Hand-over note, customer visit, household floor robot

The customer makes small-appliance parts and assemblies for other brands. It has its own tool room and assembly lines, and buys in batteries, motors and optical units. It now wants a complete product for retailers' house brands: a floor robot that finds its way by lidar, vacuums and mops, with a charging dock. Volume is 50,000 a year. It will pay for tooling if that lowers the unit cost. The aim is 85 US dollars ex works for robot, dock and adapter.

What the retailers ask for:
- It passes under furniture with 110 mm clear and between chair legs 370 mm apart (bristles may bend).
- Robot and dock together weigh under 4 kg.
- It runs 1.5 hours at 50 W, travels at 0.25 m/s or more, and crosses 12 mm door sills fully loaded.
- It cleans hard floors and short carpet, with at least 1.8 kPa of suction, and leaves no more than 20 mm unswept in a room corner.
- It maps rooms up to 7 m long and doesn't drive off stairs.
- It holds 0.25 litres of dust and 0.15 litres of water. The owner can see both levels.
- Hair can be cleared from everything that turns on the floor without tools.
- The top keeps its finish under years of wiping.

Fixed interfaces:
- The customer's battery supplier builds 14.4 V packs, tested to UN 38.3. We stay at that voltage.
- The adapter exists: 24 V, 0.6 A, with a 5.5 x 2.1 mm barrel plug. A full charge may take a night, 10 hours at most.
- The dock stands against a skirting board, so plug and cord mustn't hold it off the wall. The robot may arrive 8 mm off to one side and must still charge.

It works indoors, in dust, hair and splashes. Containers reach 60 °C in transit.

**Design reasoning**

**Small enough for the sofa, strong enough for the sill**

I start with the weight, because sills, motors and springs hang on it. I budget 3.5 kg, 0.15 kg of it for the dock. With water and dust the robot is then about 3.6 kg, or 35 N.

The worst drive case is a wheel against a 12 mm sill with half the robot on it. A 70 mm wheel touches the edge √(35² − 23²) = 26.4 mm ahead of its axle, so it needs 17.7 N × 26.4 mm = 0.47 N m. I set the peak at 0.5 N m per wheel.

For the plan I weigh a square front against a full circle. The square front reaches into corners, but it swings out when the robot turns and can lock itself between chair legs. A circle with both wheels on its middle axis turns within its own outline. I take a 330 mm circle. In a corner it leaves a gap that a brush must cover, so a side brush of 79 mm radius sits at x 99.5, y 98.5. The corner is then 93.3 mm from the brush's axis and 14 mm stay unswept. A second brush on the left does the same there.

The lidar is a bought 8 m module near the centre. Its deck lies at 78 mm and its cover ends at 96 mm. The cover stands on three posts, which each hide about 14° from the laser and as much again from its lens. A ring of clear plastic would hide nothing, but it scratches and bends the beam.

**Wheels that keep their grip**

Bought gearmotors would be simpler, but at 85 dollars the customer should mould its own gears. A plain brushed 12 V motor drives each wheel through 10:50, 19:57 and 12:48 teeth, which is 60:1. The motor idles at 5,800 rpm, so it gives 12 V / 607 rad/s = 0.020 N m/A, or 24 mN m at its 1.2 A stall. The peak asks 0.5 / 60 / 0.73 = 11 mN m, with 0.73 for three meshes. Under running load the wheel turns at about 82 rpm, which is 0.30 m/s.

The last mesh decides the tooth size. 0.5 N m at a 16.8 mm pitch radius is 30 N. On module 0.7 and 4.5 mm of face, with a form factor of 0.28, that makes about 34 MPa in the PA6 pinion. A jammed wheel at full stall would about double it, so this tooth is a weak spot. Before release the wheel motors' bridges need a current limit near 0.6 A, which the circuit doesn't have yet.

The gear case is also the suspension arm and swings about its own motor. The axle sits 55 mm behind the pivot and drops 27.5 mm over 30°. A spring pulls 21 N on a 26 mm lever, which gives 21 × 26 / 55 = 10 N at the tyre. The case is glass-filled PA6, because it holds gear centres and bush together under that steady pull. On the 4 mm axle, stepped to 3.6 mm toward the wheel, 17.7 N at 6.2 mm gives 24 MPa of bending and the 0.5 N m adds 55 MPa of shear. Together that is 98 MPa, against the roughly 200 MPa at which even soft C10 yields, so plain headed steel and sintered bushes are enough.

**Picking up dirt without losing suction**

A roller fixed in the chassis would ride too high or too low as carpets change. Mine hangs in a head that pivots 50 mm ahead of it, sinks 1.5° and rises 6°. The roller turns at about 1,230 rpm through a 12:40 gear pair and a 16:32 toothed belt. It needs 0.045 N m, or 0.045 / 6.67 / 0.85 = 8 mN m at the motor, which gives about 11 mN m at 0.9 A. A silicone boot bridges the moving throat and the bin.

The side brushes snap on, for with a screw their hair couldn't be cleared without a tool. Two legs on each hub, 0.9 mm thick and 7.1 mm long, reach up into the hollow spindle and hook over a ledge inside it. They bend 0.37 mm on the way, which strains the PA6 by 1.5 × 0.9 × 0.37 / 7.1² = 1%. While a brush is off, dust can reach its gears through a 3 mm hole, so it shouldn't stay off for long.

The fan is the one motor where I pay for brushless: 22,000 rpm, 35 W, rated 2.2 kPa.

A dust box under a top hatch would cut the deck beside the lidar, so the bin slides out at the rear. Dust and water share one smoked PC moulding, and both levels show. The dust room is about 7,300 mm² by 38 mm, or 0.28 litres. The tank is 4,800 mm² by 40 mm, about 0.18 litres after radii and sockets. The tank's lid is welded. A small pump feeds a grooved rail under the chassis, whose ways to four outlets are equally long. The mop hangs on magnets.

**A top that can be wiped**

Painted ABS is lighter but scratches. I take 2 mm tempered glass, 325 g. From 20 to 60 °C the ABS deck outgrows it by 71 × 10⁻⁶ × 40 × 138 = 0.4 mm at the outermost tape. Hard glue would strain both, so six foam tapes 1 mm thick take that in shear, with 0.5 mm of play round collar and button rings.

The bumper covers the front half and moves 4 mm. At 0.3 m/s the robot carries 0.16 J, more than the leaf spring takes, so a block on the chassis stops the rest while the switches have the controller stop the wheels.

**Supply and dock**

The pack is 14.4 V and 6.4 Ah, bought with its protection. Cells of 2.6 Ah would give 75 Wh, which just covers 1.5 hours at 50 W when new and leaves nothing for ageing. I take 3.2 Ah cells of the same size, at a higher price: 2 × 3.2 Ah × 14.4 V = 92 Wh. All drives at their peaks draw 8.3 A against its 10 A. The charger gives the pack at most 0.75 A × 16.8 V = 12.6 W, so its losses, the controller and the dock's own board may together take no more than an eighth of the adapter's 14.4 W.

The barrel plug lies in a pocket under the dock's base, and its cord leaves at the end, not the back. Two contacts 7 mm wide press on plates 18 mm wide. At 8 mm off centre they still overlap by 4.5 mm, and the dock's tongues clear the trailing caster by 4 mm. When the robot backs out and the caster swings round, that shrinks to about 0.2 mm, so it may brush a tongue. The tongues' inner edges must therefore move outward before the dock is tooled; beside the contacts' slots there are about 2 mm for it.

Leads run from keyed sockets round the main board, with slack at the wheel arms and the brush head. Silicone hoses join tank, pump and rail.

**What 50,000 a year asks of the shapes**

At this volume nearly every shaped piece is injection moulded: walls about 2 mm, 0.6° of draft, tall bosses cored from below. The chassis is PC-ABS, the white shells ABS, the gears acetal against PA6. Motor pinions are brass, because on the smaller kind only 1.0 mm stays between bore and tooth root. Wheels and side brushes share one pinion, four to a robot. Contacts are stamped, foam seals die-cut.

Arms, gearboxes, brush head and bin are built on the bench. The chassis takes rail, charge plates, caster and sensors, then the brush head from below. Wheel drives, fan, pump, board and lidar follow from above. The top closes with eight screws from below, then come bumper, battery and side brushes. The battery changes behind a door with two screws.

**Check against the brief**

- Height 110 mm: met, 96 mm. Chair legs 370 mm: met, 330 mm.
- Mass under 4 kg: 3.5 kg by estimate, to be weighed.
- 1.5 hours at 50 W: met on paper, to be tested. The run takes 75 of the pack's 92 Wh, which leaves nearly a fifth for ageing.
- Speed: met, 0.30 m/s.
- 12 mm sill: to be tested. The bumper's lip is 16 mm up. The peak torque is only 7% above the need, which rests on an estimated weight, so the sum has to be redone once the robot is weighed. The tyre's lugs must bite, for a plain tyre would need a friction of 26.4 / 23 = 1.15; if they slip, they have to be deeper. The sill is higher than the caster's 11 mm axle, so the nose has to slide up on its ramp. The brush head's keepers hang at 5.8 mm and have skids. With the wheels on the sill and the tail on the floor, the sill's edge would meet the mop 12 × 57 / 158 = 4.3 mm up, at the edge of its carrier, and could catch there. So eight fins under the chassis floor, just ahead of the mop, slope down to 3.5 mm; on the carrier they would hit the water rail as the bin slides out. The test has to show that they lead the sill under the carrier, and that the magnets hold the mop on the sill.
- Suction 1.8 kPa: the fan is rated 2.2 kPa; to be tested at the roller with all seals in the path.
- Corner 20 mm: met, 14 mm.
- Rooms of 7 m: met by the module's 8 m; the posts' shadows fill in as the robot turns.
- Stairs: to be tested. Four sensors watch front and flanks. None looks backward, so the controller lets the robot reverse only along the way it has just come, and out of the dock, which the manual keeps 1 m from stairs.
- Dust and water: met, 0.28 and 0.18 litres, both visible, the dust through a strip 10 mm wide beside the latch.
- Hair without tools: missed in part. Main roller, caster roller and side brushes come out by hand; how long the brushes' legs keep their grip is to be tested. The drive wheels stay on. They need hubs that pull off by hand yet carry 0.5 N m; their wells leave only about 2 mm beside them, so the room for that has to be worked out. The model below doesn't have such hubs, and that holds up its release for tooling.
- Short carpet: the mop doesn't lift, so the owner has to take it off first. The fins ahead of it stay on. They hang only 3.5 mm above the wheels' footing and their backs are upright, so they may drag in the pile, or catch a carpet's edge in reverse; to be tested.
- Top finish, splashes and 60 °C: to be tested.
- 14.4 V pack: met; UN 38.3 comes with the supplier's pack.
- Charge in 10 hours: 6.4 / 0.75 = 8.5 hours plus the taper, to be tested.
- Dock at the wall: met. 8 mm off: met on paper, to be tested with the steering.
- 85 dollars: not costed; parts, moulds and assembly have to be priced before tooling is ordered. Brushed motors, moulded gears and the shared pinion serve it; glass, brushless fan and the larger pack work against it.

design.py (build123d, millimetres) builds the pieces and their assembly, and ends with product, the parts list, where each made piece names the folder of its shop programs. Part 1 of 4:

FILE: design.py
"""Round lidar robot vacuum and mop, parked on its dock. The nose points to +y."""
import functools
import math

from build123d import *


# ---- Mouldings and screws
WALL, DRAFT = 2, 0.6
COVE, SHUT_OFF = WALL / 2, 3  # radius of the inside corners between walls, and lean of the faces on which a mould's halves shut
PILOT, CLEAR, BOSS = 2.5, 3.2, 6.4  # for 2.9 thread-forming screws
SMALL_PILOT, SMALL_CLEAR, SMALL_BOSS = 1.9, 2.4, 5  # for 2.2 thread-forming screws
KNURLED, TIGHT, LIGHT = 0.08, 0.05, 0.02  # a moulded seat is this much under a knurl, a bush, or a thin pin; the last two lie between shoulders
RUNNING = 0.15  # play of a moulded bore on its pin
FOAM_T, FOAM_GAP = 3, 2  # foam seals as cut, and squeezed by a third

# ---- Body
BODY_R, DECK_Z, SKIRT_Z = 165, 78, 20
PANEL_R, PANEL_Z, CHANNEL_R, CHANNEL_Z = 150, 76, 155, 75.7
SEAM_R, SEAM_W, SEAM_DEPTH = 154, 0.7, 0.4  # a fine groove round the channel
CEILING_Z, FRONT_DECK_R, FLANGE_R = 73.5, 141, 145.6
TAPE, TAPE_R, TAPES = (90, 12, 1), 124, 6  # acrylic foam tape under the glass, which takes up the deck's expansion
GLASS_PLAY = 0.5  # round the button rings and the turret's collar
SHELL_END_Y, BUMPER_END_Y, GAP_KINK = -16, -11, 2.5  # across the channel the gap between them turns toward the nose
VENT_ANGLE, VENTS, VENT_PITCH, VENT_W, VENT_Z = 215, 13, 2.6, 1.2, (28, 52)
VENT_DRAW = 225  # the way the slots run through the wall
SHELL_SCREWS, SHELL_SCREW_Z = [(68, 52), (64, 120), (151, -25), (136.5, -65.5)], 58  # and mirrored
RAIL_X = 45  # ribs that keep the bin and its lid down

# ---- Turret and buttons
TURRET_Y, TURRET_D, TURRET_Z, SLOT_Z, OPENING_D = -7, 70, 96, 87, 78
POST_R, POST_ANGLES = 32.5, (90, 210, 330)
DISC_D, DISC_T = 67, 0.5
POWER_Y, POWER_D, HOME_Y, HOME_D, RING_W = 113, 26, 81, 19, 1.8
KEY_BOARD, KEY_BOARD_Z, KEY_SCREWS = (-17, 60, 17, 122), 64.8, [(-12, 95), (12, 95)]
KEY_RESTS, CAP_PLAY = [(0, 62.5), (-14.5, 119.5), (14.5, 119.5)], 0.35
BOARD_T, TACT_H, TACT_TRAVEL = 1.6, 5, 0.25

# ---- Bumper
BUMP = 4  # travel
STRIP_R, STRIP_SCREW_R, STRIP_ANGLES, STRIP_BOSS_Z = 155.5, 161.3, (10, 34, 58, 82), 28
PEG, PEG_D, GLIDE_ANGLES = (154.5, 12), 4, (22, 46, 70)
SIDE_BUMP = (2, 2.6)  # struck from the side, it goes so far across and so far back
WINDOW_X, SIDE_WINDOW_Y, WINDOW_Z = (-95, 95), (86, 101), (35, 49)
PUSHER_X, PUSHER_Y, PUSHER_W, BUMP_SWITCH_Y = 40, 141.1, 6.4, 131.3
LEAF_Y, LEAF_Z, LEAF_L, LEAF_W, LEAF_T, LEAF_BEND = 158.1, 58, 84, 6, 0.4, 1.6
LEAF_TAB, LEAF_SCREW_Y, LEAF_DROP = 12, 146, 7.5

# ---- Chassis
FLOOR_Z, FLOOR_TOP, LEDGE_Z, LEDGE_TOP = 9.6, 12, 20.3, 22.3
RAMP_R, LEDGE_R, RING_R = 140, 150, 158.3
BAY_X, BAY_Y, BAY_Z = 97.5, (-45, 40.5), 54  # brush bay
BATTERY_BAY, BATTERY_BAY_Z, BATTERY, DOOR_SCREW = (-39.3, 34, 39.3, 104), 50.5, (75, 68.6, 37.4), (46.5, 74)
PACK_PLUG, PACK_PLUG_Z, PACK_PAD = (53.3, 48.25), (22, 44), (50, 30, 1.5)
PACK_WINDOW = (54.5, 62.2)  # in the roof of the plug's pocket, wide enough for the socket on the robot's lead
PLATE, PLATE_W, PLATE_T, PLATE_Z, PLATE_SCREW, PLATE_BOSS_Z, PLATE_BEND = (33, 124), 18, 0.4, 9, 13.5, 21, 0.6
PLATE_L = 35  # over the flanges
MAIN_BOARD, MAIN_BOARD_Z, BOARD_SCREWS = (-52, 44, 52, 136), 55, [(47.5, 50), (47.5, 112)]
CLIFFS, CLIFF_EAR, CLIFF_Z = [(146.5, 27, 90), (54, 134.5, -22)], 13, 28  # place and heading of the ear
EYES, EYE_Z = [(14, 139, 66)], 38.5  # dock receivers
EYE_PEG, EYE_PEG_D = 7.5, 2  # a peg ahead of its screw aims each receiver and the wall sensor
OBSTACLE_ANGLES, OBSTACLE_R, OBSTACLE, OBSTACLE_EAR = (66, 90, 114), 158, (7, 11.8, 8), (-6.5, 9)  # infrared pairs in the front wall
HALLS, HALL = [(65, -49.1, 0), (-70.3, -97.5, 90)], (8, 3.6, 6)  # they sense the bin and the mop; place and heading, and size
LIDAR_SCREWS, LIDAR_Z = [(27, TURRET_Y - 27), (27, TURRET_Y + 27)], 62
SPEAKER, SPEAKER_D = (-77, -26), 28

# ---- Wheel modules; the arm's own origin lies on its pivot, with z outboard and the axle at -x
TRACK, WHEEL_D, WHEEL_W, RIM_D, TREADS = 230, 70, 16, 60, 20
AXLE_Z, ARM_X, DROP = WHEEL_D / 2, TRACK / 2 + WHEEL_W / 2 + 0.5, 30
STAGES = [(0.5, 10, 50, 0.3), (0.5, 19, 57, 0), (0.7, 12, 48, 0.3)]  # module, pinion, wheel, shift
BACKLASH = 0.06  # off each tooth
FIRST_X, SECOND_X, ARM_L = (sum(m * (a + b) / 2 for m, a, b, _ in STAGES[:n]) for n in (1, 2, 3))
ARM_T, ARM_R, SLEEVE_R, JOURNAL_R, STUB_D = 12, 20, 14.8, 14, 6
ARM_SCREWS, MOTOR_PITCH = [(-23.5, 14.3), (-23.5, -14.3), (-42, 16), (-42, -16)], 17
HORN_R, HORN_W, HORN_T, PIN_D, AXLE_D, AXLE_SPAN, BUSH_D = 27, 7, 3, 2, 3.96, (-10, 14), 8
BUSH_PROUD = 0.45  # the inner bush stands out of the arm's floor, and keeps the output gear's gate off it
AXLE_END_D, HUB_END = 3.6, -2.3  # the wheel's end of the axle is stepped down, so that its knurl passes the bush
HORN = (HORN_R * math.sin(math.radians(DROP / 2)), HORN_R * math.cos(math.radians(DROP / 2)))
HOOK_D, SPRING_X, ANCHOR_Y, SPRING_D, SPRING_WIRE = 3.2, 132, -30, 6.5, 0.8
HOOK_GROOVE, HOOK_HEAD = 1.5, 1.2  # each hook lies under a head that overhangs its peg
SPRING_L = ARM_L + HORN[0] - ANCHOR_Y + HOOK_D + SPRING_WIRE
WELL, WELL_CORNER = (105, -37.5, 140.3, 71.3), 9.5
HOOD_SCREWS, DROP_SWITCH = [(116.5, 79.8), (149, -4), (130, -46.2)], (115, 40.3)
SWITCH_PITCH, SWITCH_LEGS, SWITCH_T, LEVER_HINGE, LEVER_L, LEVER_LIFT = 6.5, 5.08, 5.8, (-5.4, 5.3), 10.8, 20

# ---- Caster
CASTER_Y, TRAIL, CASTER_D, CASTER_W, CASTER_WELL_R, CASTER_WELL_Z = 130, 6, 22, 18, 20.2, 30
FORK_Z, STEM_D, STEM_HEAD, STEM_BOSS_Z, STEM_TOP, CASTER_PIN = 26.5, 4, (7, 1.5), 44, 47.5, 3
FORK_HUB_Z, CLIP_Z, SPIGOT_D, SPIGOT_THROAT = 24, STEM_BOSS_Z + 0.4, 2.4, 1.8
SKID = [(14, 15.6), (2.8, 3.8)]  # the cheeks' front edges carry the chassis's ramp on down to the roller
GROOVE_D, GROOVE_W = 3.2, 0.65  # for a DIN 6799 clip

# ---- Brush head; the gear case is drawn in y and z of the robot, from its face at CASE_X outward
ROLLER, ROLLER_D, CORE_D, CASE_X, TUNNEL_R, TRAY_Z = (-16, 20), 40, 22, 76, 21.5, 6
TRAY_PIVOT, TRAY_ARM, TRAY_STUB, KEEPER_X, KEEPER_SCREW = (34, 15), 64, 5, 100.3, 9
SAG, FLOAT = 1.5, 6  # degrees that the head can sink and rise from where its roller stands on the floor
ROLLER_STAGE, PULLEYS, BELT_TEETH, BELT_C, BELT_ANGLE, BELT_W = (0.6, 12, 40, 0.3), (16, 32), 55, 30.57, 16, 6
IDLER = (ROLLER[0] + BELT_C * math.cos(math.radians(BELT_ANGLE)), ROLLER[1] + BELT_C * math.sin(math.radians(BELT_ANGLE)))
ROLLER_MOTOR, ROLLER_MOTOR_PITCH = (IDLER[0], IDLER[1] + ROLLER_STAGE[0] * sum(ROLLER_STAGE[1:3]) / 2), 16
CASE_T, COVER_T, CASE_SCREWS, DRIVE_SQUARE = 17, 1.6, [(-28, 42.5), (-6, 43.5), (11.5, 11)], 7.8
THROAT_X, THROAT_Z, THROAT_Y, LATCH_X = 35, (23.5, 42.5), -42.5, 55

# ---- Side brushes; the gearbox's own x runs from the brush to the motor
BRUSH, BRUSH_R, BRUSH_ANGLES = (99.5, 98.5), 79, (95, 126)  # right and left tuft
SIDE_TURN, SIDE_STAGES = 20, [(0.5, 10, 64, 0.3), (0.5, 10, 48, 0.3)]
STEP_X, SIDE_MOTOR_X = (sum(m * (a + b) / 2 for m, a, b, _ in SIDE_STAGES[n:]) for n in (1, 0))
SIDE_Z, SIDE_LID_Z, SIDE_MOUNTS, SIDE_SCREWS = 22.5, 33.5, [(36, 21), (36, -21)], [(1, 18.5), (1, -18.5)]
SPINDLE_D, BRUSH_SQUARE, SQUARE_Z, HUB_Z, SIDE_MOTOR_PITCH = 7, 5, (8, 13.5), 8.2, 18
SNAP_Z, SNAP_BORE, SNAP_LEG = SQUARE_Z[1] + 1.5, 3.1, (0.4, 1.28, 1.85, 1)  # ledge in the spindle, the way to it, and the hub's legs: inside, outside, barb, half width

# ---- Fan and water
FAN, FAN_R, FAN_EAR_R, FAN_EARS, FAN_INLET, DUCT_Z = (-104, -75), 28, 33, (20, 120, 335), 24, 30
MAT_T, MAT_GAP, MAT_COLLAR = 2, 1.6, 5.2  # collars limit the mat's squeeze to a fifth
OUTLET_X, OUTLET_Z, GASKET_T = (-107, -77), (17, 27), 5
VALVE, PUMP, NOZZLE, PUMP_EAR = (89, 20), (117, -57), (99, -64.5), 8.5
DRIP_PITCH, DRIP_Y, DRIP_D, FORK_PITCH = 54, -68.5, 1, 5  # four outlets over the mop, fed by a groove that forks twice
WATER_RAIL_T, WATER_GROOVE, WATER_RAIL_PEGS = 2.2, (1.2, 1), [(70, -73.5)]  # and mirrored
PEG_FLOAT = 0.7  # room each way for the left peg

# ---- Bin
BIN_X, BIN_TOP, PARTITION_X, BIN_HEEL = 119.3, 56.5, 49, 5
BIN_GAP, BIN_WINDOW_LEAN = 0.6, 2.2  # beside the bin at its top, and degrees by which that opens downward
BIN_Z, BIN_RIM, BIN_PULL, DIVIDER = 12.1, BIN_TOP - WALL, 235, 3.3
BIN_PLAY = 0.5  # its gaskets hold the bin back against its hook; it can be pushed this much further to latch
BIN_FRONT, NOSE_X, TANK_FRONT, WING_Y = -54, (-64, 80), -70, -106
INLET_X, INLET_Z, FILTER_SEAT, FILTER_Y = 32, (26, 40), -52, (-149, BIN_FRONT - 2.6)
FILTER_T, SCREEN_T, FILTER_FOAM, FILTER_GAP, SEAT_T = 10, 1.6, 6, 4.3, 2.8
HINGE, KNUCKLE_X, KNUCKLE_R, FILL, FILL_D = (-49.8, 54), (-55, 38), 2.5, (90, -100), 16
LID_HOOK_Y, LID_HOOK_Z, LID_HOOK_OPEN = (-102, -92), 42.5, 4.5
CATCH_W, CATCH_Z, CATCH_TRAVEL = 35, (33, 54), 4
POCKET_X, POCKET_Y, CATCH_Y, CATCH_SPRING_Y, CATCH_SEAT_Z = 21, -147, -159, -155.5, 34
MOP_X, MOP_Y, MOP_R = 112, -57, 158
CLOTH_T, CARRIER_Z = 5, 4  # the cloth is thicker than the room under its carrier
MOP_FINS, FIN_Y, FIN_Z = (18, 48, 78, 108), (-46, -53.5, -55), CARRIER_Z - 0.5  # under the chassis, and mirrored; start and toe of their slope, and their back
DIRECTOR = (0.9, 0.4)  # width and height of the ridge that starts the tank's weld
MAGNETS, MAGNET, MAGNET_Z = [(-75, -122), (75, -122)], (6, 3), BIN_Z + 1.5
BIN_FLAG, MOP_FLAG = (HALLS[0][0], -59.6, BIN_Z + 0.2), (*HALLS[1][:2], CARRIER_Z + WALL)  # magnets for the Hall switches

# ---- Dock; its own origin lies under the middle of its top
DOCK, DOCK_TOP, DOCK_FOOT, DOCK_H, DOCK_RIM, DOCK_SILL = (-6, 194), (150, 46), (163, 49), 88, 83, 36
LAMP_Y, LAMP = 10, (11, 2.4)
DOCK_BASE_Z, TONGUE_X, TONGUE_Y, DOCK_SCREWS, DOCK_SCREW_Z = 6, 55, -80, [(-45, 10.5), (45, 10.5)], 68
DOCK_FEET, FOOT, DOCK_RIM_Z = [(70.5, 9), (46, -69)], (10, 3), 0.6  # and mirrored
DOCK_BOARD, DOCK_BOARD_Z, SHADE_SCREWS = (-37, -20, 37, 18), 40, [(-22, -10), (22, -10)]  # its beams lie level with the robot's receivers
BEAM_X, BEAM_Y, BEAM_TURN, BEAM_SLIT, SHADE_H = 7, -2, 20, 1.5, 7
JACK, JACK_D, PLUG_POCKET = (6, 0, 14), 8.2, (58, 35)  # the pocket takes the plug and two fingers
CONTACT_WIRES = [(-5, -14), (-33, -17)]  # holes for the right and the left lead
CONTACT_W, CONTACT_T, CONTACT_Z, CONTACT_SCREW_Y, CONTACT_BEND = 7, 0.4, 3, -29, 1.2
CONTACT_RISE, CONTACT_FALL, CONTACT_TAIL = 11, 30, 12  # slopes of the arm and of its lead-in, and that one's length

SIDES = (1, -1)  # right, left
CUT, KEEP, TOOL = Mode.SUBTRACT, Mode.INTERSECT, Mode.PRIVATE


# ======== Sketches and features that many pieces use
def both(points):
    """The points and their mirror images across the centre line."""
    return [(s * x, y) for s in SIDES for x, y in points]


def polar(r, angle, about=(0, 0)):
    return about[0] + r * math.cos(math.radians(angle)), about[1] + r * math.sin(math.radians(angle))


def lean(height):
    """How far a drafted wall leans over that height."""
    return height * math.tan(math.radians(DRAFT))


def disc(d, *places):
    with BuildSketch() as sketch:
        with Locations(*(places or [(0, 0)])):
            Circle(d / 2)
    return sketch.sketch


def outline(*corners):
    """A polygon; a corner's third number is its radius."""
    turn = sum(a[0] * b[1] - b[0] * a[1] for a, b in zip(corners, corners[1:] + corners[:1]))
    with BuildSketch() as sketch:
        Polygon(*[c[:2] for c in (corners if turn > 0 else corners[::-1])], align=None)
        for x, y, r in [c for c in corners if len(c) > 2 and c[2]]:
            fillet(sketch.vertices().sort_by_distance((x, y, 0))[0], r)
    return sketch.sketch


def rect(x0, y0, x1, y1, r=0, grow=0):
    x0, x1, y0, y1 = min(x0, x1) - grow, max(x0, x1) + grow, min(y0, y1) - grow, max(y0, y1) + grow
    return outline((x0, y0, r), (x1, y0, r), (x1, y1, r), (x0, y1, r))


def square(side, r=0):
    return rect(0, 0, 0, 0, r, side / 2)


def hull(*circles, grow=0):
    """A band drawn round circles (x, y, r) that are listed anticlockwise."""
    rings = [(x, y, r + grow) for x, y, r in circles]
    pairs = list(zip(rings, rings[1:] + rings[:1]))
    normals = [math.degrees(math.atan2(b[1] - a[1], b[0] - a[0]) - math.acos((a[2] - b[2]) / math.dist(a[:2], b[:2]))) for a, b in pairs]
    with BuildSketch() as sketch:
        with BuildLine():
            for (a, b), start, end in zip(pairs, normals[-1:] + normals, normals):
                ThreePointArc(*[polar(a[2], start + (end - start) % 360 * f, a) for f in (0, 0.5, 1)])
                Line(polar(a[2], end, a), polar(b[2], end, b))
        make_face()
    return sketch.sketch


def slot(a, b, width):
    return hull((*a, width / 2), (*b, width / 2))


def at(x, y, angle=0):
    return Location((x, y, 0), (0, 0, angle))


def headings(rows):
    """Places with a heading, on the right and mirrored on the left."""
    return [at(s * x, y, a if s > 0 else 180 - a) for s in SIDES for x, y, a in rows]


def pad(sketch, start, end, draft=DRAFT, mode=Mode.ADD, plane=Plane.XY):
    """Extrudes sketches from start to end along the plane's normal; the sides lean in by the draft on the way."""
    way, solids = Vector(0, 0, math.copysign(1, end - start)), []
    for face in [f for s in (sketch if isinstance(sketch, list) else [sketch]) for f in s.faces()]:
        solid = Solid.extrude(Pos(0, 0, start) * face, (0, 0, end - start))
        if draft:
            solid = solid.draft([f for f in solid.faces() if abs(f.normal_at().Z) < 0.5], Plane((0, 0, start), z_dir=way), draft)
        solids.append(plane * solid)
    return Part(solids) if mode == TOOL else add(solids, mode=mode)


def parted_pad(sketch, low, parting, high):
    """A tool that is drafted both ways from a mould's parting."""
    return pad(sketch, parting, low, mode=TOOL) + pad(sketch, parting, high, mode=TOOL)


def edges_at(shape, z):
    return shape.edges().filter_by(lambda edge: all(abs((edge @ t).Z - z) < 1e-4 for t in (0, 0.5, 1)))


def hollow(sketch, start, end, draft=DRAFT, r=COVE, mode=CUT):
    """Drafted rooms whose walls meet the floor, at their narrow end, in a radius."""
    rooms = [room.fillet(r, edges_at(room, end if draft > 0 else start)) for room in pad(sketch, start, end, draft, TOOL).solids()]
    return rooms if mode == TOOL else add(rooms, mode=mode)


def rounded(room, mouth, r=COVE):
    """A room with a radius in all its corners, but for the rim of its mouth."""
    def corner(edge):
        a, b = [face.normal_at(edge @ 0.5) for face in room.faces() if edge in face.edges()]
        return a.get_angle(b) > 5

    return room.fillet(r, (room.edges() - edges_at(room, mouth)).filter_by(corner))


def coved(wall, floor, way=1, r=COVE):
    """A wall that rises that way from a floor, with a radius at its root; a sole under it lies within the floor."""
    box = wall.bounding_box()
    plan = rect(box.min.X, box.min.Y, box.max.X, box.max.Y, grow=r + 0.5)
    stand = (wall + pad(plan, floor, floor - way, 0, TOOL)).solid()
    sole = stand.faces().filter_by(Plane.XY).filter_by_position(Axis.Z, floor - 0.01, floor + 0.01)[0]
    return stand.fillet(r, sole.inner_wires().edges())


def post(places, d, root, tip, mode=Mode.ADD):
    """Drafted bosses, or cored holes when cut: d across at the tip and wider at the root."""
    r = d / 2 + lean(abs(tip - root))
    add([Solid.make_cone(r, d / 2, abs(tip - root), Plane((x, y, root), z_dir=(0, 0, tip - root))) for x, y in places], mode=mode)


def hole(places, d, start, end, lead=0, taper=0):
    """Holes with a lead-in chamfer at the start."""
    way = math.copysign(lead, end - start)
    mouth = [(d / 2 + lead, start), (d / 2, start + way)] if lead else [(d / 2, start)]
    drill = lathe((0, start), *mouth, (d / 2 - taper, end), (0, end), mode=TOOL)
    add([Pos(x, y) * drill for x, y in places], mode=CUT)


def pilot(places, d, start, end):
    """Drafted holes for thread-forming screws."""
    hole(places, d, start, end, 0.3, lean(abs(end - start)))


def press_seat(place, d, mouth, bottom):
    """A lead-in, a drafted guide, and a straight land of 3 at the bottom."""
    land = bottom + math.copysign(3, mouth - bottom)
    hole([place], d + 0.1, mouth, land, 0.3, 0.05)
    hole([place], d, land, bottom)


def waisted_bore(d, start, end):
    """A running bore, drafted from both ends to d at its middle."""
    for mouth in (start, end):
        post(ORIGIN, d, mouth, (start + end) / 2, CUT)


def lathe(*corners, mode=Mode.ADD):
    """Revolves a polygon of (radius, height) about z."""
    solid = Solid.revolve(Plane.XZ * outline(*corners).face(), 360, Axis.Z)
    return solid if mode == TOOL else add(solid, mode=mode)


def tube(outer, inner, start, end):
    lathe((inner / 2, start), (outer / 2, start), (outer / 2, end), (inner / 2, end))


ORIGIN = [(0, 0)]
ALONG_Y = Plane((0, 0, 0), x_dir=(1, 0, 0), z_dir=(0, -1, 0))  # a sketch in x and z, extruded rearward


def teeth(module, count, shift=0):
    """Involute teeth of 20 degrees, the first on +x."""
    pitch, alpha = module * count / 2, math.radians(20)
    base, root, tip = pitch * math.cos(alpha), pitch + module * (shift - 1.25), pitch + module * (shift + 1)
    involute = lambda r: math.tan(a := math.acos(min(base / r, 1))) - a
    half = lambda r: math.degrees((module * (math.pi / 2 + 2 * shift * math.tan(alpha)) - BACKLASH) / (2 * pitch) + involute(pitch) - involute(r))
    foot = max(base, root)
    flank = [foot, (2 * foot + tip) / 3, tip]
    edges = []
    for k in range(count):
        middle, step = 360 * k / count, 360 / count
        up, down = [polar(r, middle - half(r)) for r in flank], [polar(r, middle + half(r)) for r in flank[::-1]]
        gap = [polar(foot, middle + half(foot)), polar(root, middle + half(root)), polar(root, middle + step - half(root)),
               polar(foot, middle + step - half(foot))]
        edges += [Edge.make_three_point_arc(*up), Edge.make_line(up[-1], down[0]), Edge.make_three_point_arc(*down)]
        edges += [Edge.make_line(a, b) for a, b in zip(gap, gap[1:]) if math.dist(a, b) > 1e-6]
    return Sketch([Face(Wire(edges))])


def pinion_teeth(stage):
    return teeth(stage[0], stage[1], stage[3])


def wheel_teeth(stage):
    return teeth(stage[0], stage[2], -stage[3])


def in_mesh(stage, wheel_angle, toward=180):
    """The angle of a stage's pinion, whose wheel lies that way from it."""
    return toward - (wheel_angle - toward - 180 - 180 / stage[2]) * stage[2] / stage[1]


# ======== Top shell, turret and buttons
BEAD_Z = DECK_Z - 0.2


def rim_section(inner):
    """Skirt, rounded bead and channel with its groove, which top shell and bumper share."""
    outside, inside = BODY_R - lean(BEAD_Z - SKIRT_Z), BODY_R - WALL - lean(CEILING_Z - SKIRT_Z)
    return [(BODY_R, SKIRT_Z), (outside, BEAD_Z, 5.5), (CHANNEL_R + 2.5, BEAD_Z, 2), (CHANNEL_R, CHANNEL_Z, 1.5),
            (SEAM_R + SEAM_W / 2, CHANNEL_Z), (SEAM_R, CHANNEL_Z - SEAM_DEPTH), (SEAM_R - SEAM_W / 2, CHANNEL_Z),
            (inner, CHANNEL_Z), (inner, CEILING_Z), (CHANNEL_R + 0.8, CEILING_Z, 2), (CHANNEL_R + 3.4, BEAD_Z - WALL), (inside, BEAD_Z - WALL, 3.4),
            (BODY_R - WALL, SKIRT_Z)]


def vent_slots(side):
    """The upright slots of one rear flank."""
    middle = side * polar(BODY_R, VENT_DRAW - VENT_ANGLE)[1]
    row = [rect(y - VENT_W / 2, VENT_Z[0], y + VENT_W / 2, VENT_Z[1]) for y in [middle + VENT_PITCH * (k - VENTS // 2) for k in range(VENTS)]]
    return Rot(0, 0, VENT_DRAW if side < 0 else 180 - VENT_DRAW) * pad(row, BODY_R - 12, BODY_R + 2, 0, TOOL, Plane.YZ)


TURRET_POSTS = [polar(POST_R, a, (0, TURRET_Y)) for a in POST_ANGLES]
BUTTONS, CAP_FLANGE_Z = [(POWER_Y, POWER_D), (HOME_Y, HOME_D)], (CEILING_Z - CAP_PLAY - 1.2, CEILING_Z - CAP_PLAY)


TAPE_PLACES, TAPE_Z = [at(0, 0, 360 * k / TAPES) * at(TAPE_R, 0, 90) for k in range(TAPES)], PANEL_Z - TAPE[2]


def tape_plan(grow=0):
    return rect(-TAPE[0] / 2, -TAPE[1] / 2, TAPE[0] / 2, TAPE[1] / 2, 2 + grow, grow)


def ahead_of(y):
    """All that lies ahead of one side of the bumper's gap."""
    half = [(PANEL_R - 1, y + GAP_KINK), (SEAM_R + 0.5, y), (200, y), (200, 200)]
    return outline(*half, *[(-u, v) for u, v in half[::-1]])


def bumper_room():
    return pad(ahead_of(SHELL_END_Y), SKIRT_Z - 1, DECK_Z + 1, -DRAFT, TOOL)


# The mould's parting crosses each end of the skirt from its outer foot to its inner top; a hidden bevel gives the core's share its draft.
CROSSING_Z, END_BEVEL = BEAD_Z - WALL - 3.4, 28
CROSSING_X = [math.sqrt(r ** 2 - SHELL_END_Y ** 2) for r in (BODY_R - 0.1, BODY_R - WALL - lean(CEILING_Z - SKIRT_Z) - 0.05)]
CROSSING_LEAN = math.degrees(math.atan((CROSSING_X[0] - CROSSING_X[1]) / (CROSSING_Z - SKIRT_Z)))


def end_bevel(side):
    def section(x, z):
        ridge = (x, SHELL_END_Y - lean(z - SKIRT_Z + 1))
        inner, outer = (polar(reach, END_BEVEL, ridge) for reach in (-3, 1))
        return Wire.make_polygon([(side * u, v, z) for u, v in (inner, outer, (inner[0], outer[1]))])

    return Solid.make_loft([section(x, z) for x, z in zip(CROSSING_X, (SKIRT_Z, CROSSING_Z))], ruled=True)


def bin_window():
    """Its sides lean enough for the mould to shut along their edges on the round skirt."""
    return pad(rect(-BIN_X - BIN_GAP, -170, BIN_X + BIN_GAP, -90), BIN_TOP + 0.5, SKIRT_Z - 1, -BIN_WINDOW_LEAN, TOOL)


def make_top_shell():
    with BuildPart() as shell:
        lathe(*rim_section(FRONT_DECK_R - 5))
        pad(disc(2 * PANEL_R - 2), CEILING_Z, CHANNEL_Z, 0)
        # the bumper takes the front of the rim, the bin the rear of the skirt
        add(bumper_room() - pad(disc(2 * FRONT_DECK_R), CEILING_Z - 1, DECK_Z + 2, 0, TOOL), mode=CUT)
        add([bin_window(), *[end_bevel(s) for s in SIDES]], mode=CUT)
        add([vent_slots(s) for s in SIDES], mode=CUT)
        # recesses for the tape, and lands for the turret and the button rings
        pad([place * tape_plan(0.5) for place in TAPE_PLACES], CHANNEL_Z, TAPE_Z, 0, CUT)
        pad([disc(OPENING_D - 2 * GLASS_PLAY, (0, TURRET_Y)), *[disc(d, (0, y)) for y, d in BUTTONS]], CHANNEL_Z, PANEL_Z, 0)
        # collar and opening for the turret, with an ear under each post
        with Locations((0, TURRET_Y)):
            lathe((TURRET_D / 2 + 0.5, PANEL_Z), (OPENING_D / 2 - GLASS_PLAY, PANEL_Z), (OPENING_D / 2 - GLASS_PLAY, DECK_Z + 0.3, 0.8),
                  (TURRET_D / 2 + 0.5, DECK_Z + 0.3, 0.8))
        ears = [at(0, TURRET_Y, a) * rect(POST_R - 3, -4.5, POST_R + 6, 4.5, 2) for a in POST_ANGLES]
        pad(disc(TURRET_D + 1, (0, TURRET_Y)) - ears, CEILING_Z, PANEL_Z, 0, CUT)
        hole(TURRET_POSTS, SMALL_CLEAR, CEILING_Z, PANEL_Z)
        for y, d in BUTTONS:
            hole([(0, y)], d - 2 * RING_W + 0.2, CEILING_Z, PANEL_Z, 0.3)
        # bosses, bin rails and deck ribs
        post(both(SHELL_SCREWS), BOSS, CEILING_Z + 1.5, SHELL_SCREW_Z)
        pilot(both(SHELL_SCREWS), PILOT, SHELL_SCREW_Z, CEILING_Z - 2)
        post(KEY_SCREWS, SMALL_BOSS, CEILING_Z, KEY_BOARD_Z + BOARD_T)
        pilot(KEY_SCREWS, SMALL_PILOT, KEY_BOARD_Z + BOARD_T, CEILING_Z)
        post(KEY_RESTS, 2.4, CEILING_Z, KEY_BOARD_Z + BOARD_T)
        pad([rect(s * RAIL_X - 0.75, -148, s * RAIL_X + 0.75, BIN_FRONT - 6) for s in SIDES], CEILING_Z, BIN_TOP + 0.2)
        pad([rect(-95, y - 0.6, 95, y + 0.6) for y in (-120, 40)], CEILING_Z, CEILING_Z - 3, 0)
    return shell.part


def make_top_panel():
    """Tempered glass with ground edges."""
    with BuildPart() as panel:
        lathe((0, 0), (PANEL_R, 0), (PANEL_R, WALL, 0.6), (0, WALL))
        hole([(0, TURRET_Y)], OPENING_D, WALL, 0, 0.4)
        for y, d in BUTTONS:
            hole([(0, y)], d + 2 * GLASS_PLAY, WALL, 0)
    return panel.part


def make_panel_tape():
    with BuildPart() as tape:
        pad(tape_plan(), 0, TAPE[2], 0)
    return tape.part


def make_turret_cover():
    r, under = TURRET_D / 2, TURRET_Z - DISC_T - WALL
    with BuildPart() as cover:
        lathe((0, under), (r - 1.9, under, 0.8), (r - 1.8, SLOT_Z), (r, SLOT_Z), (r - 0.1, TURRET_Z, 0.8),
              (DISC_D / 2 + 0.1, TURRET_Z), (DISC_D / 2 + 0.1, TURRET_Z - DISC_T), (0, TURRET_Z - DISC_T))
        pad([at(0, 0, a) * slot((POST_R, -1.8), (POST_R, 1.8), 4.4) for a in POST_ANGLES], under, PANEL_Z)
        pilot([polar(POST_R, a) for a in POST_ANGLES], SMALL_PILOT, PANEL_Z, PANEL_Z + 10)
    return cover.part


def make_cap_disc():
    with BuildPart() as cap:
        pad(disc(DISC_D), 0, DISC_T, 0)
    return cap.part


def button_ring(d):
    with BuildPart() as ring:
        lathe((d / 2 - RING_W, 0), (d / 2, 0), (d / 2, WALL + 0.3, 0.5), (d / 2 - 0.9, WALL + 0.3), (d / 2 - RING_W, WALL - 0.3))
    return ring.part


def button(d):
    """A lit cap that rests on the switch's plunger; its flange keeps it under the deck, with play so that the switch is never held down."""
    r, seat, (low, high) = d / 2 - RING_W - 0.2, KEY_BOARD_Z + BOARD_T + TACT_H, CAP_FLANGE_Z
    with BuildPart() as cap:
        lathe((0, DECK_Z), (r - 0.05, DECK_Z, 0.6), (r, high), (r + 1.4, high), (r + 1.4, low),
              (r - 1.3, low), (r - 1.35, DECK_Z - 1.5, 0.4), (0, DECK_Z - 1.5))
        post(ORIGIN, 6.2, DECK_Z - 1.5, seat - 0.8)
        hole(ORIGIN, 3.5 + 2 * RUNNING, seat - 0.8, seat, 0.2)
        hole(ORIGIN, 2.5, seat, DECK_Z - 1.5)
    return cap.part


def make_power_ring():
    return button_ring(POWER_D)


def make_home_ring():
    return button_ring(HOME_D)


def make_power_button():
    return button(POWER_D)


def make_home_button():
    return button(HOME_D)


# ======== Bumper
STRIP_SCREWS = both([polar(STRIP_SCREW_R, a) for a in STRIP_ANGLES])
PANE_Z = (WINDOW_Z[0] + 0.15, WINDOW_Z[1])
SILL_NOTCH = (4.4, 0.4)  # width and depth; takes the stub of the pane's gate
TO_RIGHT, SIDE_WINDOW_X = Rot(0, 0, -90), (-SIDE_WINDOW_Y[1], -SIDE_WINDOW_Y[0])  # the side window is drawn at the nose, and turned


def window_cutter(span, reach=BODY_R + 5):
    notch = at(sum(span) / 2, WINDOW_Z[0]) * rect(-SILL_NOTCH[0] / 2, -SILL_NOTCH[1], SILL_NOTCH[0] / 2, 1)
    return pad(rect(span[0], WINDOW_Z[0], span[1], WINDOW_Z[1]) + notch, -60, -reach, 0, TOOL, ALONG_Y)


def bumper_span():
    return pad(ahead_of(BUMPER_END_Y), SKIRT_Z - 1, DECK_Z + 1, mode=TOOL)


def make_bumper():
    with BuildPart() as bumper:
        lathe(*rim_section(FLANGE_R))
        add(bumper_span(), mode=KEEP)
        # infrared windows, bosses for the strip, ribs with broad ends that press the switches, and ribs that glide on the chassis
        add([window_cutter(WINDOW_X), TO_RIGHT * window_cutter(SIDE_WINDOW_X)], mode=CUT)
        post(STRIP_SCREWS, SMALL_BOSS - 0.2, SKIRT_Z, STRIP_BOSS_Z)
        pilot(STRIP_SCREWS, SMALL_PILOT, SKIRT_Z, STRIP_BOSS_Z - 1.5)
        pushers = [rect(s * PUSHER_X - 0.9, PUSHER_Y - 0.15, s * PUSHER_X + 0.9, 158.5) for s in SIDES]
        pad([rib + rect(s * (PUSHER_X - PUSHER_W / 2), PUSHER_Y - 0.15, s * (PUSHER_X + PUSHER_W / 2), PUSHER_Y + 1.65)
             for s, rib in zip(SIDES, pushers)], CEILING_Z, MAIN_BOARD_Z + 2.5)
        # the bead is hollow, but filled over those ribs and bosses
        bead = lathe((PANEL_R, CEILING_Z), (BODY_R - 2.6, CEILING_Z), (BODY_R - 2.6, BEAD_Z - 1.9), (CHANNEL_R + 2, BEAD_Z - 1.9),
                     (PANEL_R, CEILING_Z + 1), mode=TOOL)
        glides = [place * rect(PANEL_R, -0.6, BODY_R, 0.6) for place in headings([(0, 0, a) for a in GLIDE_ANGLES])]
        add([bead & fill for fill in pad([*glides, *pushers, disc(SMALL_BOSS + 0.1, *STRIP_SCREWS)], CEILING_Z, BEAD_Z, 0, TOOL).solids()])
    return bumper.part


def window(span):
    low, high = (BODY_R - lean(z - SKIRT_Z) for z in PANE_Z)
    with BuildPart() as pane:
        lathe((low - WALL, PANE_Z[0]), (low, PANE_Z[0]), (high, PANE_Z[1]), (high - 1.7, PANE_Z[1]))
        pad(rect(span[0], 60, span[1], 170), *PANE_Z, mode=KEEP)
    return pane.part


def make_bumper_window():
    return window(WINDOW_X)


def make_side_window():
    return window(SIDE_WINDOW_X)


def make_bumper_strip():
    """It reaches under the chassis's ledge, which keeps the bumper down, and its lip hides the screws' heads."""
    under, lip = SKIRT_Z - WALL, SKIRT_Z - 2 * WALL
    with BuildPart() as strip:
        lathe((STRIP_R, under), (BODY_R - 1.45, under), (BODY_R - 1.35, lip), (BODY_R - 0.15, lip, 0.6), (BODY_R, SKIRT_Z), (STRIP_R, SKIRT_Z))
        pad(rect(-170, BUMPER_END_Y, 170, 170), SKIRT_Z, lip, mode=KEEP)
        pad([slot((x, y), (math.copysign(STRIP_R + 1, x), y), PEG_D + 1.4) for x, y in both([PEG])], SKIRT_Z - WALL, SKIRT_Z, 0)
        pad(disc(PEG_D, *both([PEG])), SKIRT_Z, SKIRT_Z + 3, 0)
        hole(STRIP_SCREWS, SMALL_CLEAR, SKIRT_Z - WALL, SKIRT_Z)
    return strip.part


LEAF_TAB_END = LEAF_SCREW_Y - 5


def make_bumper_spring():
    """Two wings and a tab that is bent back over the chassis wall; the tips are drawn into the bumper by their preload."""
    top, low = LEAF_Z + LEAF_T, LEAF_Z - LEAF_DROP
    with BuildPart() as leaf:
        pad(outline((LEAF_TAB_END, LEAF_Z), (LEAF_Y, LEAF_Z, LEAF_BEND), (LEAF_Y, low), (LEAF_Y + LEAF_T, low),
                    (LEAF_Y + LEAF_T, top, LEAF_BEND + LEAF_T), (LEAF_TAB_END, top)), -LEAF_TAB / 2, LEAF_TAB / 2, 0, plane=Plane.YZ)
        pad(rect(-LEAF_L / 2, low - 0.5, LEAF_L / 2, low - 0.5 + LEAF_W, 1), -LEAF_Y, -LEAF_Y - LEAF_T, 0, plane=ALONG_Y)
        hole([(0, LEAF_SCREW_Y)], CLEAR, LEAF_Z, top)
    return leaf.part


def bin_plan(inset=0, tip=1):
    """The bin from above: a nose between fan and pump, and wings that complete the body's round."""
    i, outer, inner = inset, max(4 - inset, 1), 2 + inset
    return disc(2 * (BODY_R - 0.3 - i)) & outline((NOSE_X[0] + i, BIN_FRONT - i, outer), (NOSE_X[0] + i, WING_Y - i, inner),
                                                  (i - BIN_X, WING_Y - i, max(3 - i, tip)), (i - BIN_X, -170),
                                                  (BIN_X - i, -170), (BIN_X - i, TANK_FRONT - i, outer), (NOSE_X[1] - i, TANK_FRONT - i, inner),
                                                  (NOSE_X[1] - i, BIN_FRONT - i, outer))


def tank_plan(grow=0):
    """What the welded lid covers: the tank, and a band over the latch."""
    band, left = POCKET_Y + DIVIDER / 2 + grow, -POCKET_X - DIVIDER / 2 - grow
    return outline((PARTITION_X - grow, -40), (PARTITION_X - grow, band), (left, band), (left, -170), (130, -170), (130, -40))


def round_tank(inset, width, partition):
    """A band all round the tank, that far in from the bin's outside and beginning at that x on the partition."""
    outer, inner = (bin_plan(inset + i) & rect(partition + i, -170, 130, -40) for i in (0, width))
    return outer - inner


def inlet_plan(grow=0):
    return rect(-INLET_X, INLET_Z[0], INLET_X, INLET_Z[1], 3 + grow, grow)


def outlet_plan(grow=0):
    return rect(OUTLET_X[0], OUTLET_Z[0], OUTLET_X[1], OUTLET_Z[1], 2 + grow, grow)


BIN_FLOOR, DUST_RIM, VALVE_D = BIN_Z + WALL, BIN_RIM - FOAM_GAP, 8
BIN_KNUCKLES = [(KNUCKLE_X[0] - 4.5, KNUCKLE_X[0]), (KNUCKLE_X[1], KNUCKLE_X[1] + 4.5)]
LID_KNUCKLES = [(KNUCKLE_X[0] + 0.25, KNUCKLE_X[0] + 5.25), (KNUCKLE_X[1] - 5.25, KNUCKLE_X[1] - 0.25)]
FILTER_X = FILTER_SEAT + FILTER_GAP
SCREEN_X, LID_BAND_X = FILTER_X + FILTER_T, NOSE_X[0] - 1.7
# the lid folds right round, until it lies on the bin's lower front edge
BIN_FOOT = Vector(BIN_FRONT - lean(BIN_RIM - BIN_Z), BIN_Z) - HINGE
LID_OPEN = round(270 + math.degrees(math.atan(BIN_FOOT.X / BIN_FOOT.Y) - math.asin((BIN_TOP - HINGE[1]) / BIN_FOOT.length)), 1)


def latch_window(reach=170):
    half = CATCH_W / 2 + 0.3
    notch = outline((-half, CATCH_Z[0] - CATCH_TRAVEL, 5), (half, CATCH_Z[0] - CATCH_TRAVEL, 5), (half + 0.35, 60), (-half - 0.35, 60))
    return pad(notch, 160.5, reach, 0, TOOL, ALONG_Y)


def bin_ports(reach=1):
    """Inlet, outlet and valve seat, from inside their walls to that far in front of them."""
    return [pad(plan, 3 - y, -y - reach, 0, TOOL, ALONG_Y)
            for plan, y in ((inlet_plan(), BIN_FRONT), (outlet_plan(), WING_Y), (disc(VALVE_D, VALVE), TANK_FRONT))]


def hinge_pilots():
    return [pad(disc(SMALL_PILOT, HINGE), outer, inner, mode=TOOL, plane=Plane.YZ) for outer, inner in (BIN_KNUCKLES[0], BIN_KNUCKLES[1][::-1])]


def make_bin_body():
    back, (y, z) = SCREEN_X + SCREEN_T, HINGE
    with BuildPart() as body:
        pad(bin_plan(), BIN_RIM, BIN_Z)
        fillet(edges_at(body.part, BIN_Z).filter_by(lambda edge: (edge @ 0.5).Y > -BODY_R + 10), WALL)
        lathe((BODY_R - BIN_HEEL - 1, BIN_Z), (BODY_R + 1, BIN_Z), (BODY_R + 1, BIN_Z + BIN_HEEL + 2), mode=CUT)
        heel = lathe((BODY_R - BIN_HEEL - 2.8, BIN_FLOOR - 1), (BODY_R + 1, BIN_FLOOR - 1), (BODY_R + 1, BIN_FLOOR + BIN_HEEL + 2.8), mode=TOOL)
        room = pad(bin_plan(WALL, 2), BIN_RIM, BIN_FLOOR, mode=TOOL) - heel
        # partition of the tank
        walls = [rect(PARTITION_X - DIVIDER / 2, -170, PARTITION_X + DIVIDER / 2, -40),
                 rect(-POCKET_X - DIVIDER, -175, PARTITION_X, POCKET_Y + DIVIDER) - rect(-POCKET_X, -180, PARTITION_X + 1, POCKET_Y),
                 rect(POCKET_X, -175, POCKET_X + 2.2, POCKET_Y + 1), rect(FILTER_SEAT - SEAT_T, -170, FILTER_SEAT, -40),
                 rect(FILTER_SEAT - 1, FILTER_Y[0] - WALL, back + WALL, FILTER_Y[0]), rect(back, -170, back + WALL, FILTER_Y[0] - 1)]
        rooms = (room - pad(walls, BIN_FLOOR - 1, BIN_RIM + 1, mode=TOOL).solids()).solids()
        add([rounded(space, BIN_RIM) for space in rooms], mode=CUT)
        # filter and latch sit in square corners, behind ribs; the air leaves the filter through a window over a sill
        for seat in (rect(FILTER_SEAT - 1, FILTER_Y[0] - 1, back + 1, -40), rect(-POCKET_X - 1, -170, POCKET_X + 1, CATCH_Y + 1)):
            add(pad(seat, BIN_FLOOR - 1, BIN_RIM, 0, TOOL) & Part(rooms), mode=CUT)
        ribs = [*[rect(s * 17.5, CATCH_Y + 0.1, s * (POCKET_X + 1), CATCH_Y + 2.1) for s in SIDES],
                rect(back, FILTER_Y[1] - FILTER_FOAM, back + WALL, -40), rect(back, FILTER_Y[0] - 1, back + WALL, FILTER_Y[0] + FILTER_FOAM)]
        add([rib & room for rib in pad(ribs, BIN_FLOOR, BIN_RIM, mode=TOOL).solids()])
        hollow(rect(FILTER_SEAT - SEAT_T - 2, FILTER_Y[0] + FILTER_FOAM, FILTER_SEAT + 2, FILTER_Y[1] - FILTER_FOAM), BIN_FLOOR + FILTER_FOAM, BIN_RIM, -DRAFT)
        add(latch_window(), mode=CUT)
        # the dust side's rim lies lower, for the lid's gasket; a band on it takes the lid's hook
        pad(rect(-130, -170, 60, -40) - tank_plan(), DUST_RIM, BIN_TOP, 0, CUT)
        pad(rect(LID_BAND_X, LID_HOOK_Y[0], NOSE_X[0] + 1, LID_HOOK_Y[1]), DUST_RIM, LID_HOOK_Z)
        # spring post, sockets for the mop's posts and magnets, ports and hinge
        post([(0, CATCH_SPRING_Y)], 3.2, BIN_FLOOR, CATCH_SEAT_Z - CATCH_TRAVEL - 1)
        post(MAGNETS, 12.6, BIN_FLOOR, MAGNET_Z + 1.7)
        post(MAGNETS, MAGNET[0] + 3.4, BIN_FLOOR, MAGNET_Z + MAGNET[1] + 1.7)
        hole(MAGNETS, 9.2, BIN_Z, MAGNET_Z, 0.4)
        hole(MAGNETS, MAGNET[0] + 0.1, MAGNET_Z, MAGNET_Z + MAGNET[1])
        post([BIN_FLAG[:2]], MAGNET[0] + 3.4, BIN_FLOOR, BIN_FLAG[2] + MAGNET[1] + 1.7)
        hole([BIN_FLAG[:2]], MAGNET[0] + 0.1, BIN_Z, BIN_FLAG[2] + MAGNET[1], 0.3)
        add(bin_ports(), mode=CUT)
        knuckle = disc(2 * KNUCKLE_R, HINGE) + outline((y + KNUCKLE_R, z), (y + KNUCKLE_R, DUST_RIM), (y + 1.2, z - KNUCKLE_R - 0.3),
                                                       (BIN_FRONT - 0.5, DUST_RIM - 3), (BIN_FRONT - 0.5, DUST_RIM), (BIN_FRONT, DUST_RIM), (y - 1.5, z + 1.5))
        add([pad(knuckle, a, b, 0, TOOL, Plane.YZ) & parted_pad(rect(a, -60, b, -40), DUST_RIM - 5, DUST_RIM, BIN_TOP + 1) for a, b in BIN_KNUCKLES])
        add(hinge_pilots(), mode=CUT)
    return body.part


CATCH_HOOK = (-1.8, 2.6, 3.4)  # foot and top of its ramp of 32 degrees, and its holding face, behind the latch's flange


def make_tank_lid():
    """Drawn as moulded: its energy director stands in the bin's rim, into which it melts."""
    with BuildPart() as lid:
        pad(bin_plan() & tank_plan(), BIN_RIM, BIN_TOP, 0)
        pad(rect(-7.4, CATCH_Y - CATCH_HOOK[2] - 0.3, 7.4, CATCH_Y - CATCH_HOOK[0] + RUNNING), BIN_RIM, BIN_TOP, 0, CUT)  # for the latch's hook
        # a tongue locates the lid for welding and keeps the melt out of the tank; the fill plug lies in a well
        pad(round_tank((WALL - DIRECTOR[0]) / 2, DIRECTOR[0], PARTITION_X + 0.15), BIN_RIM, BIN_RIM - DIRECTOR[1], 40)
        pad(round_tank(WALL + 0.2, 1.4, PARTITION_X + DIVIDER / 2 - 0.2), BIN_RIM, BIN_RIM - 1.5, 0)
        pad(disc(FILL_D + 13, FILL), BIN_RIM, BIN_RIM - WALL, 0)
        hole([FILL], FILL_D + 9, BIN_TOP, BIN_RIM)
        hole([FILL], FILL_D, BIN_RIM, BIN_RIM - WALL, 0.4)
    return lid.part


LID_HOOK_X, LID_HOOK_END = (LID_BAND_X - 1.6, LID_BAND_X - 0.3), LID_HOOK_Z - 5


def lid_hook_width():
    """The hook tapers toward its barb."""
    return pad(rect(LID_HOOK_X[0] - 5, LID_HOOK_Y[0], NOSE_X[0] + 5, LID_HOOK_Y[1]), BIN_TOP, LID_HOOK_END, SHUT_OFF, TOOL)


def lid_window():
    """Over the barb of the lid's hook."""
    x, barb, deep = LID_HOOK_X[1], LID_HOOK_Z - 0.1, BIN_TOP - LID_HOOK_Z + 0.1
    edge = NOSE_X[0] + 0.15
    blade = outline((x, BIN_TOP), (x + lean(deep), barb), (edge - deep * math.tan(math.radians(SHUT_OFF)), barb), (edge, BIN_TOP))
    return pad(blade, -LID_HOOK_Y[1] - 1, -LID_HOOK_Y[0] + 1, 0, TOOL, ALONG_Y) & lid_hook_width()


def make_bin_lid():
    (out, inside), (y0, y1), barb = LID_HOOK_X, LID_HOOK_Y, LID_BAND_X + 0.7
    with BuildPart() as lid:
        pad(bin_plan() - tank_plan(0.2) + rect(out, y0 - WALL, NOSE_X[0] + 2, y1 + WALL, 1), BIN_RIM, BIN_TOP, 0)
        for a, b in LID_KNUCKLES:
            pad(disc(2 * KNUCKLE_R, HINGE) + rect(BIN_FRONT - 1, BIN_RIM, HINGE[0], BIN_TOP), a, b, 0, plane=Plane.YZ)
            pad(disc(SMALL_CLEAR, HINGE), a, b, 0, CUT, Plane.YZ)
        # a sprung hook keeps the lid on its gasket
        hook = outline((out, BIN_RIM), (out + 0.2, LID_HOOK_END), (inside, LID_HOOK_END), (inside + 0.15, LID_HOOK_Z - 3), (barb, LID_HOOK_Z - 0.7),
                       (barb, LID_HOOK_Z - 0.1), (inside + 0.2, LID_HOOK_Z - 0.1), (inside + 0.2, BIN_RIM))
        add(pad(hook, -y1, -y0, 0, TOOL, ALONG_Y) & lid_hook_width())
        add(lid_window(), mode=CUT)
    return lid.part

def make_lid_gasket():
    """Runs round the dust side's rim, and across the top of the filter."""
    rooms = bin_plan(4.2) - tank_plan(4.3) - rect(FILTER_SEAT - SEAT_T - 0.5, -170, FILTER_X + 4, -40)
    with BuildPart() as gasket:
        pad(bin_plan(0.2) - tank_plan(0.3) - rooms, 0, FOAM_T, 0)
    return gasket.part


def make_bin_latch():
    """A slider with a finger recess; pushed down, its hook leaves the top shell's skirt. Drawn in x and z, from its flange rearward."""
    half, (low, high), (foot, top, face) = CATCH_W / 2, CATCH_Z, CATCH_HOOK
    with BuildPart() as latch:
        pad(rect(-POCKET_X + 0.4, low - 1, POCKET_X - 0.4, BIN_RIM, 1), 0, WALL, 0)
        pad(rect(-half, low, half, high, 4.7), WALL, 6)
        pad(rect(-16.5, CATCH_SEAT_Z, 16.5, high - 1, 4), 0, -6)
        add(ALONG_Y.location.inverse() * Pos(0, -CATCH_Y) * pad(disc(2 * BODY_R - 1), 0, 70, 0, TOOL), mode=KEEP)
        pad(rect(-14.5, CATCH_SEAT_Z + WALL, 14.5, high - 3, 3), 6, -4, mode=CUT)
        hook = outline((high - 1.5, foot), (BIN_TOP + 0.2, foot), (BIN_TOP + 3, top), (BIN_TOP + 3, face), (high - 1.5, face))
        add(pad(hook, -7, 7, 0, TOOL, Plane.YZ) & parted_pad(rect(-7, high - 3, 7, BIN_TOP + 5), foot, 0, face))
    return latch.part


def coil(outer, wire, length):
    with BuildPart() as spring:
        tube(outer, outer - 2 * wire, 0, length)
    return spring.part


CATCH_SPRING = (5, 0.5, CATCH_SEAT_Z - BIN_FLOOR)  # outside, wire, fitted length


def make_latch_spring():
    return coil(*CATCH_SPRING)


FILTER_L, FILTER_H = FILTER_Y[1] - FILTER_Y[0] - 0.4, DUST_RIM - BIN_FLOOR
FILTER_FRAME = (-FILTER_L / 2, -FILTER_H / 2, FILTER_L / 2, FILTER_H / 2)


def make_filter_screen():
    """A grid that keeps fluff off the filter, and wedges it against its gasket."""
    half = FILTER_H / 2
    with BuildPart() as screen:
        pad(outline((-half, 0), (half, 0), (half, SCREEN_T + lean(FILTER_H)), (-half, SCREEN_T)), -FILTER_L / 2, FILTER_L / 2, 0, plane=Plane.YZ)
        with BuildSketch():
            with GridLocations(4, 12, 21, 3):
                Rectangle(2.6, 10)
        extrude(amount=2 * SCREEN_T, mode=CUT)
    return screen.part


def make_hepa_filter():
    pleats = 18
    fold = [(-FILTER_L / 2 + 2.5 + k * (FILTER_L - 5) / (2 * pleats), 1 + (FILTER_T - 2.6) * (k % 2)) for k in range(2 * pleats + 1)]
    with BuildPart() as hepa:
        pad(rect(*FILTER_FRAME) - rect(*FILTER_FRAME, grow=-3), 0, FILTER_T, 0)
        pad(outline(*fold, *[(x, z + 0.9) for x, z in fold[::-1]]), 2 - FILTER_H / 2, FILTER_H / 2 - 2, 0, plane=ALONG_Y)
    return hepa.part


def make_filter_gasket():
    """A U on the filter's clean face; the lid's gasket closes it."""
    x, z = FILTER_L / 2 - FILTER_FOAM, FILTER_H / 2 - FILTER_FOAM
    with BuildPart() as gasket:
        pad(rect(*FILTER_FRAME) - rect(-x, -z, x, FILTER_H, 2), 0, FILTER_FOAM, 0)
    return gasket.part


FLAP = (-INLET_X - 2, INLET_Z[0] - 2, INLET_X + 2, INLET_Z[1] + 9)
FLAP_T = 0.5


def make_inlet_flap():
    with BuildPart() as flap:
        pad(rect(*FLAP, 2), 0, FLAP_T, 0)
    return flap.part


def make_fill_plug():
    """Its bead snaps under the tank's lid; a pinhole lets in air as the pump draws."""
    r = FILL_D / 2
    with BuildPart() as plug:
        lathe((0, 1.8), (r + 3, 1.8, 0.5), (r + 3, 0), (r + 0.3, 0), (r + 0.3, -WALL), (r + 0.8, -WALL - 0.5), (r - 0.5, -4.5), (r - 2, -4.5),
              (r - 2, 0, 0.5), (0, 0))
        hole(ORIGIN, 0.8, 0, 1.8)
    return plug.part


def mop_plan(grow=0):
    return disc(2 * (MOP_R + grow)) & rect(-MOP_X, -170, MOP_X, MOP_Y, 4, grow)


DRIPS = both([(k * DRIP_PITCH, DRIP_Y) for k in (0.5, 1.5)])
TRUNK_Y, WATER_RAIL_Z = DRIP_Y - 2 * FORK_PITCH, FLOOR_Z - WATER_RAIL_T


def make_water_rail():
    """Bonded under the chassis, which closes its grooves: the way from the nozzle is equally long to each of the four outlets."""
    (width, deep), fork = WATER_GROOVE, DRIP_Y - FORK_PITCH
    legs = [(NOZZLE, (NOZZLE[0], TRUNK_Y)), ((NOZZLE[0], TRUNK_Y), (0, TRUNK_Y)), ((0, TRUNK_Y), (0, fork)),
            ((-DRIP_PITCH, fork), (DRIP_PITCH, fork)), *[((s * DRIP_PITCH, fork), (s * DRIP_PITCH, DRIP_Y)) for s in SIDES], DRIPS[:2], DRIPS[2:]]
    with BuildPart() as rail:
        pad(rect(DRIPS[-1][0], TRUNK_Y, NOZZLE[0], DRIP_Y, 3, 3.5) + slot(NOZZLE, (NOZZLE[0], DRIP_Y), 7), FLOOR_Z, WATER_RAIL_Z, 0)
        pad([slot(a, b, width) for a, b in legs], FLOOR_Z, FLOOR_Z - deep, 0, CUT)
        hole([NOZZLE], 2.4, FLOOR_Z, FLOOR_Z - deep)
        hole(DRIPS, DRIP_D, FLOOR_Z - deep, WATER_RAIL_Z)
        pad(disc(2, *both(WATER_RAIL_PEGS)), FLOOR_Z, FLOOR_Z + 1.2, 0)
    return rail.part


def make_mop_carrier():
    top = CARRIER_Z + WALL
    with BuildPart() as carrier:
        pad(mop_plan(), CARRIER_Z, top)
        hole(DRIPS, 6, top, CARRIER_Z, 1)  # under the water rail's outlets
        pad([rect(x - 0.7, -125, x + 0.7, TRUNK_Y - 6) for x in (-90, -45, 45, 90)], top, top + 2.5, 0)
        # two posts with magnets enter the bin's floor and take the drag; a rib keeps the carrier level
        pad(rect(-0.75, -152, 0.75, WING_Y - 2), top, BIN_Z)
        post(MAGNETS, 8.8, top, MAGNET_Z)
        hole(MAGNETS, MAGNET[0] + 0.1, MAGNET_Z, MAGNET_Z - MAGNET[1])
        post(MAGNETS, 5, CARRIER_Z, MAGNET_Z - MAGNET[1] - 1.5, CUT)
        post([MOP_FLAG[:2]], 8.8, top, top + MAGNET[1])
        hole([MOP_FLAG[:2]], MAGNET[0] + 0.1, top + MAGNET[1], top)
    return carrier.part


def make_mop_cloth():
    """Drawn into its carrier by its squeeze: it holds the tail up until the sprung wheels bear the rest, and so wipes with about 5 N."""
    with BuildPart() as cloth:
        pad(mop_plan(1), 0, CLOTH_T, 0)
    return cloth.part


@functools.cache
def dock_skin(inset=0):
    """A tower with round ends that flares toward the floor."""
    with BuildPart() as tower:
        for (length, width), z in ((DOCK_FOOT, DOCK_BASE_Z), (DOCK_TOP, DOCK_H - inset)):
            with BuildSketch(Plane.XY.offset(z)):
                SlotOverall(length - 2 * inset, width - 2 * inset)
        loft(ruled=True)
    return tower.part


def dock_face():
    """What of the tower is black: its top, and a window down its front."""
    return pad(outline((60, DOCK_RIM), (-2, DOCK_RIM, 3), (-9, DOCK_SILL, 12), (-60, DOCK_SILL), (-60, 120), (60, 120)), -120, 120, 0, TOOL, Plane.YZ)


def make_dock_top():
    with BuildPart() as top:
        add(dock_skin())
        fillet(top.edges().group_by(Axis.Z)[-1], 1.5)
        room = dock_skin(WALL)
        add(room.fillet(COVE, edges_at(room, DOCK_H - WALL)), mode=CUT)
        add(dock_face(), mode=KEEP)
        pad(rect(-LAMP[0] / 2, LAMP_Y - LAMP[1] / 2, LAMP[0] / 2, LAMP_Y + LAMP[1] / 2, grow=0.05), DOCK_H - WALL, DOCK_H, 0, CUT)
        post(DOCK_SCREWS, BOSS, DOCK_H - WALL, DOCK_SCREW_Z)
        pilot(DOCK_SCREWS, PILOT, DOCK_SCREW_Z, DOCK_H - 4)
    return top.part


def make_dock_body():
    with BuildPart() as body:
        add(dock_skin())
        add(dock_skin(WALL), mode=CUT)
        add(dock_face(), mode=CUT)
    return body.part


def make_light_guide():
    half, under = LAMP[0] / 2, DOCK_H - WALL
    with BuildPart() as guide:
        pad(outline((-half, DOCK_H), (-half, under), (-half - 2, under), (-half - 2, under - 2), (-2, DOCK_BOARD_Z + 3.5),
                    (2, DOCK_BOARD_Z + 3.5), (half + 2, under - 2), (half + 2, under), (half, under), (half, DOCK_H)), -LAMP[1] / 2, LAMP[1] / 2, 0)
    return guide.part
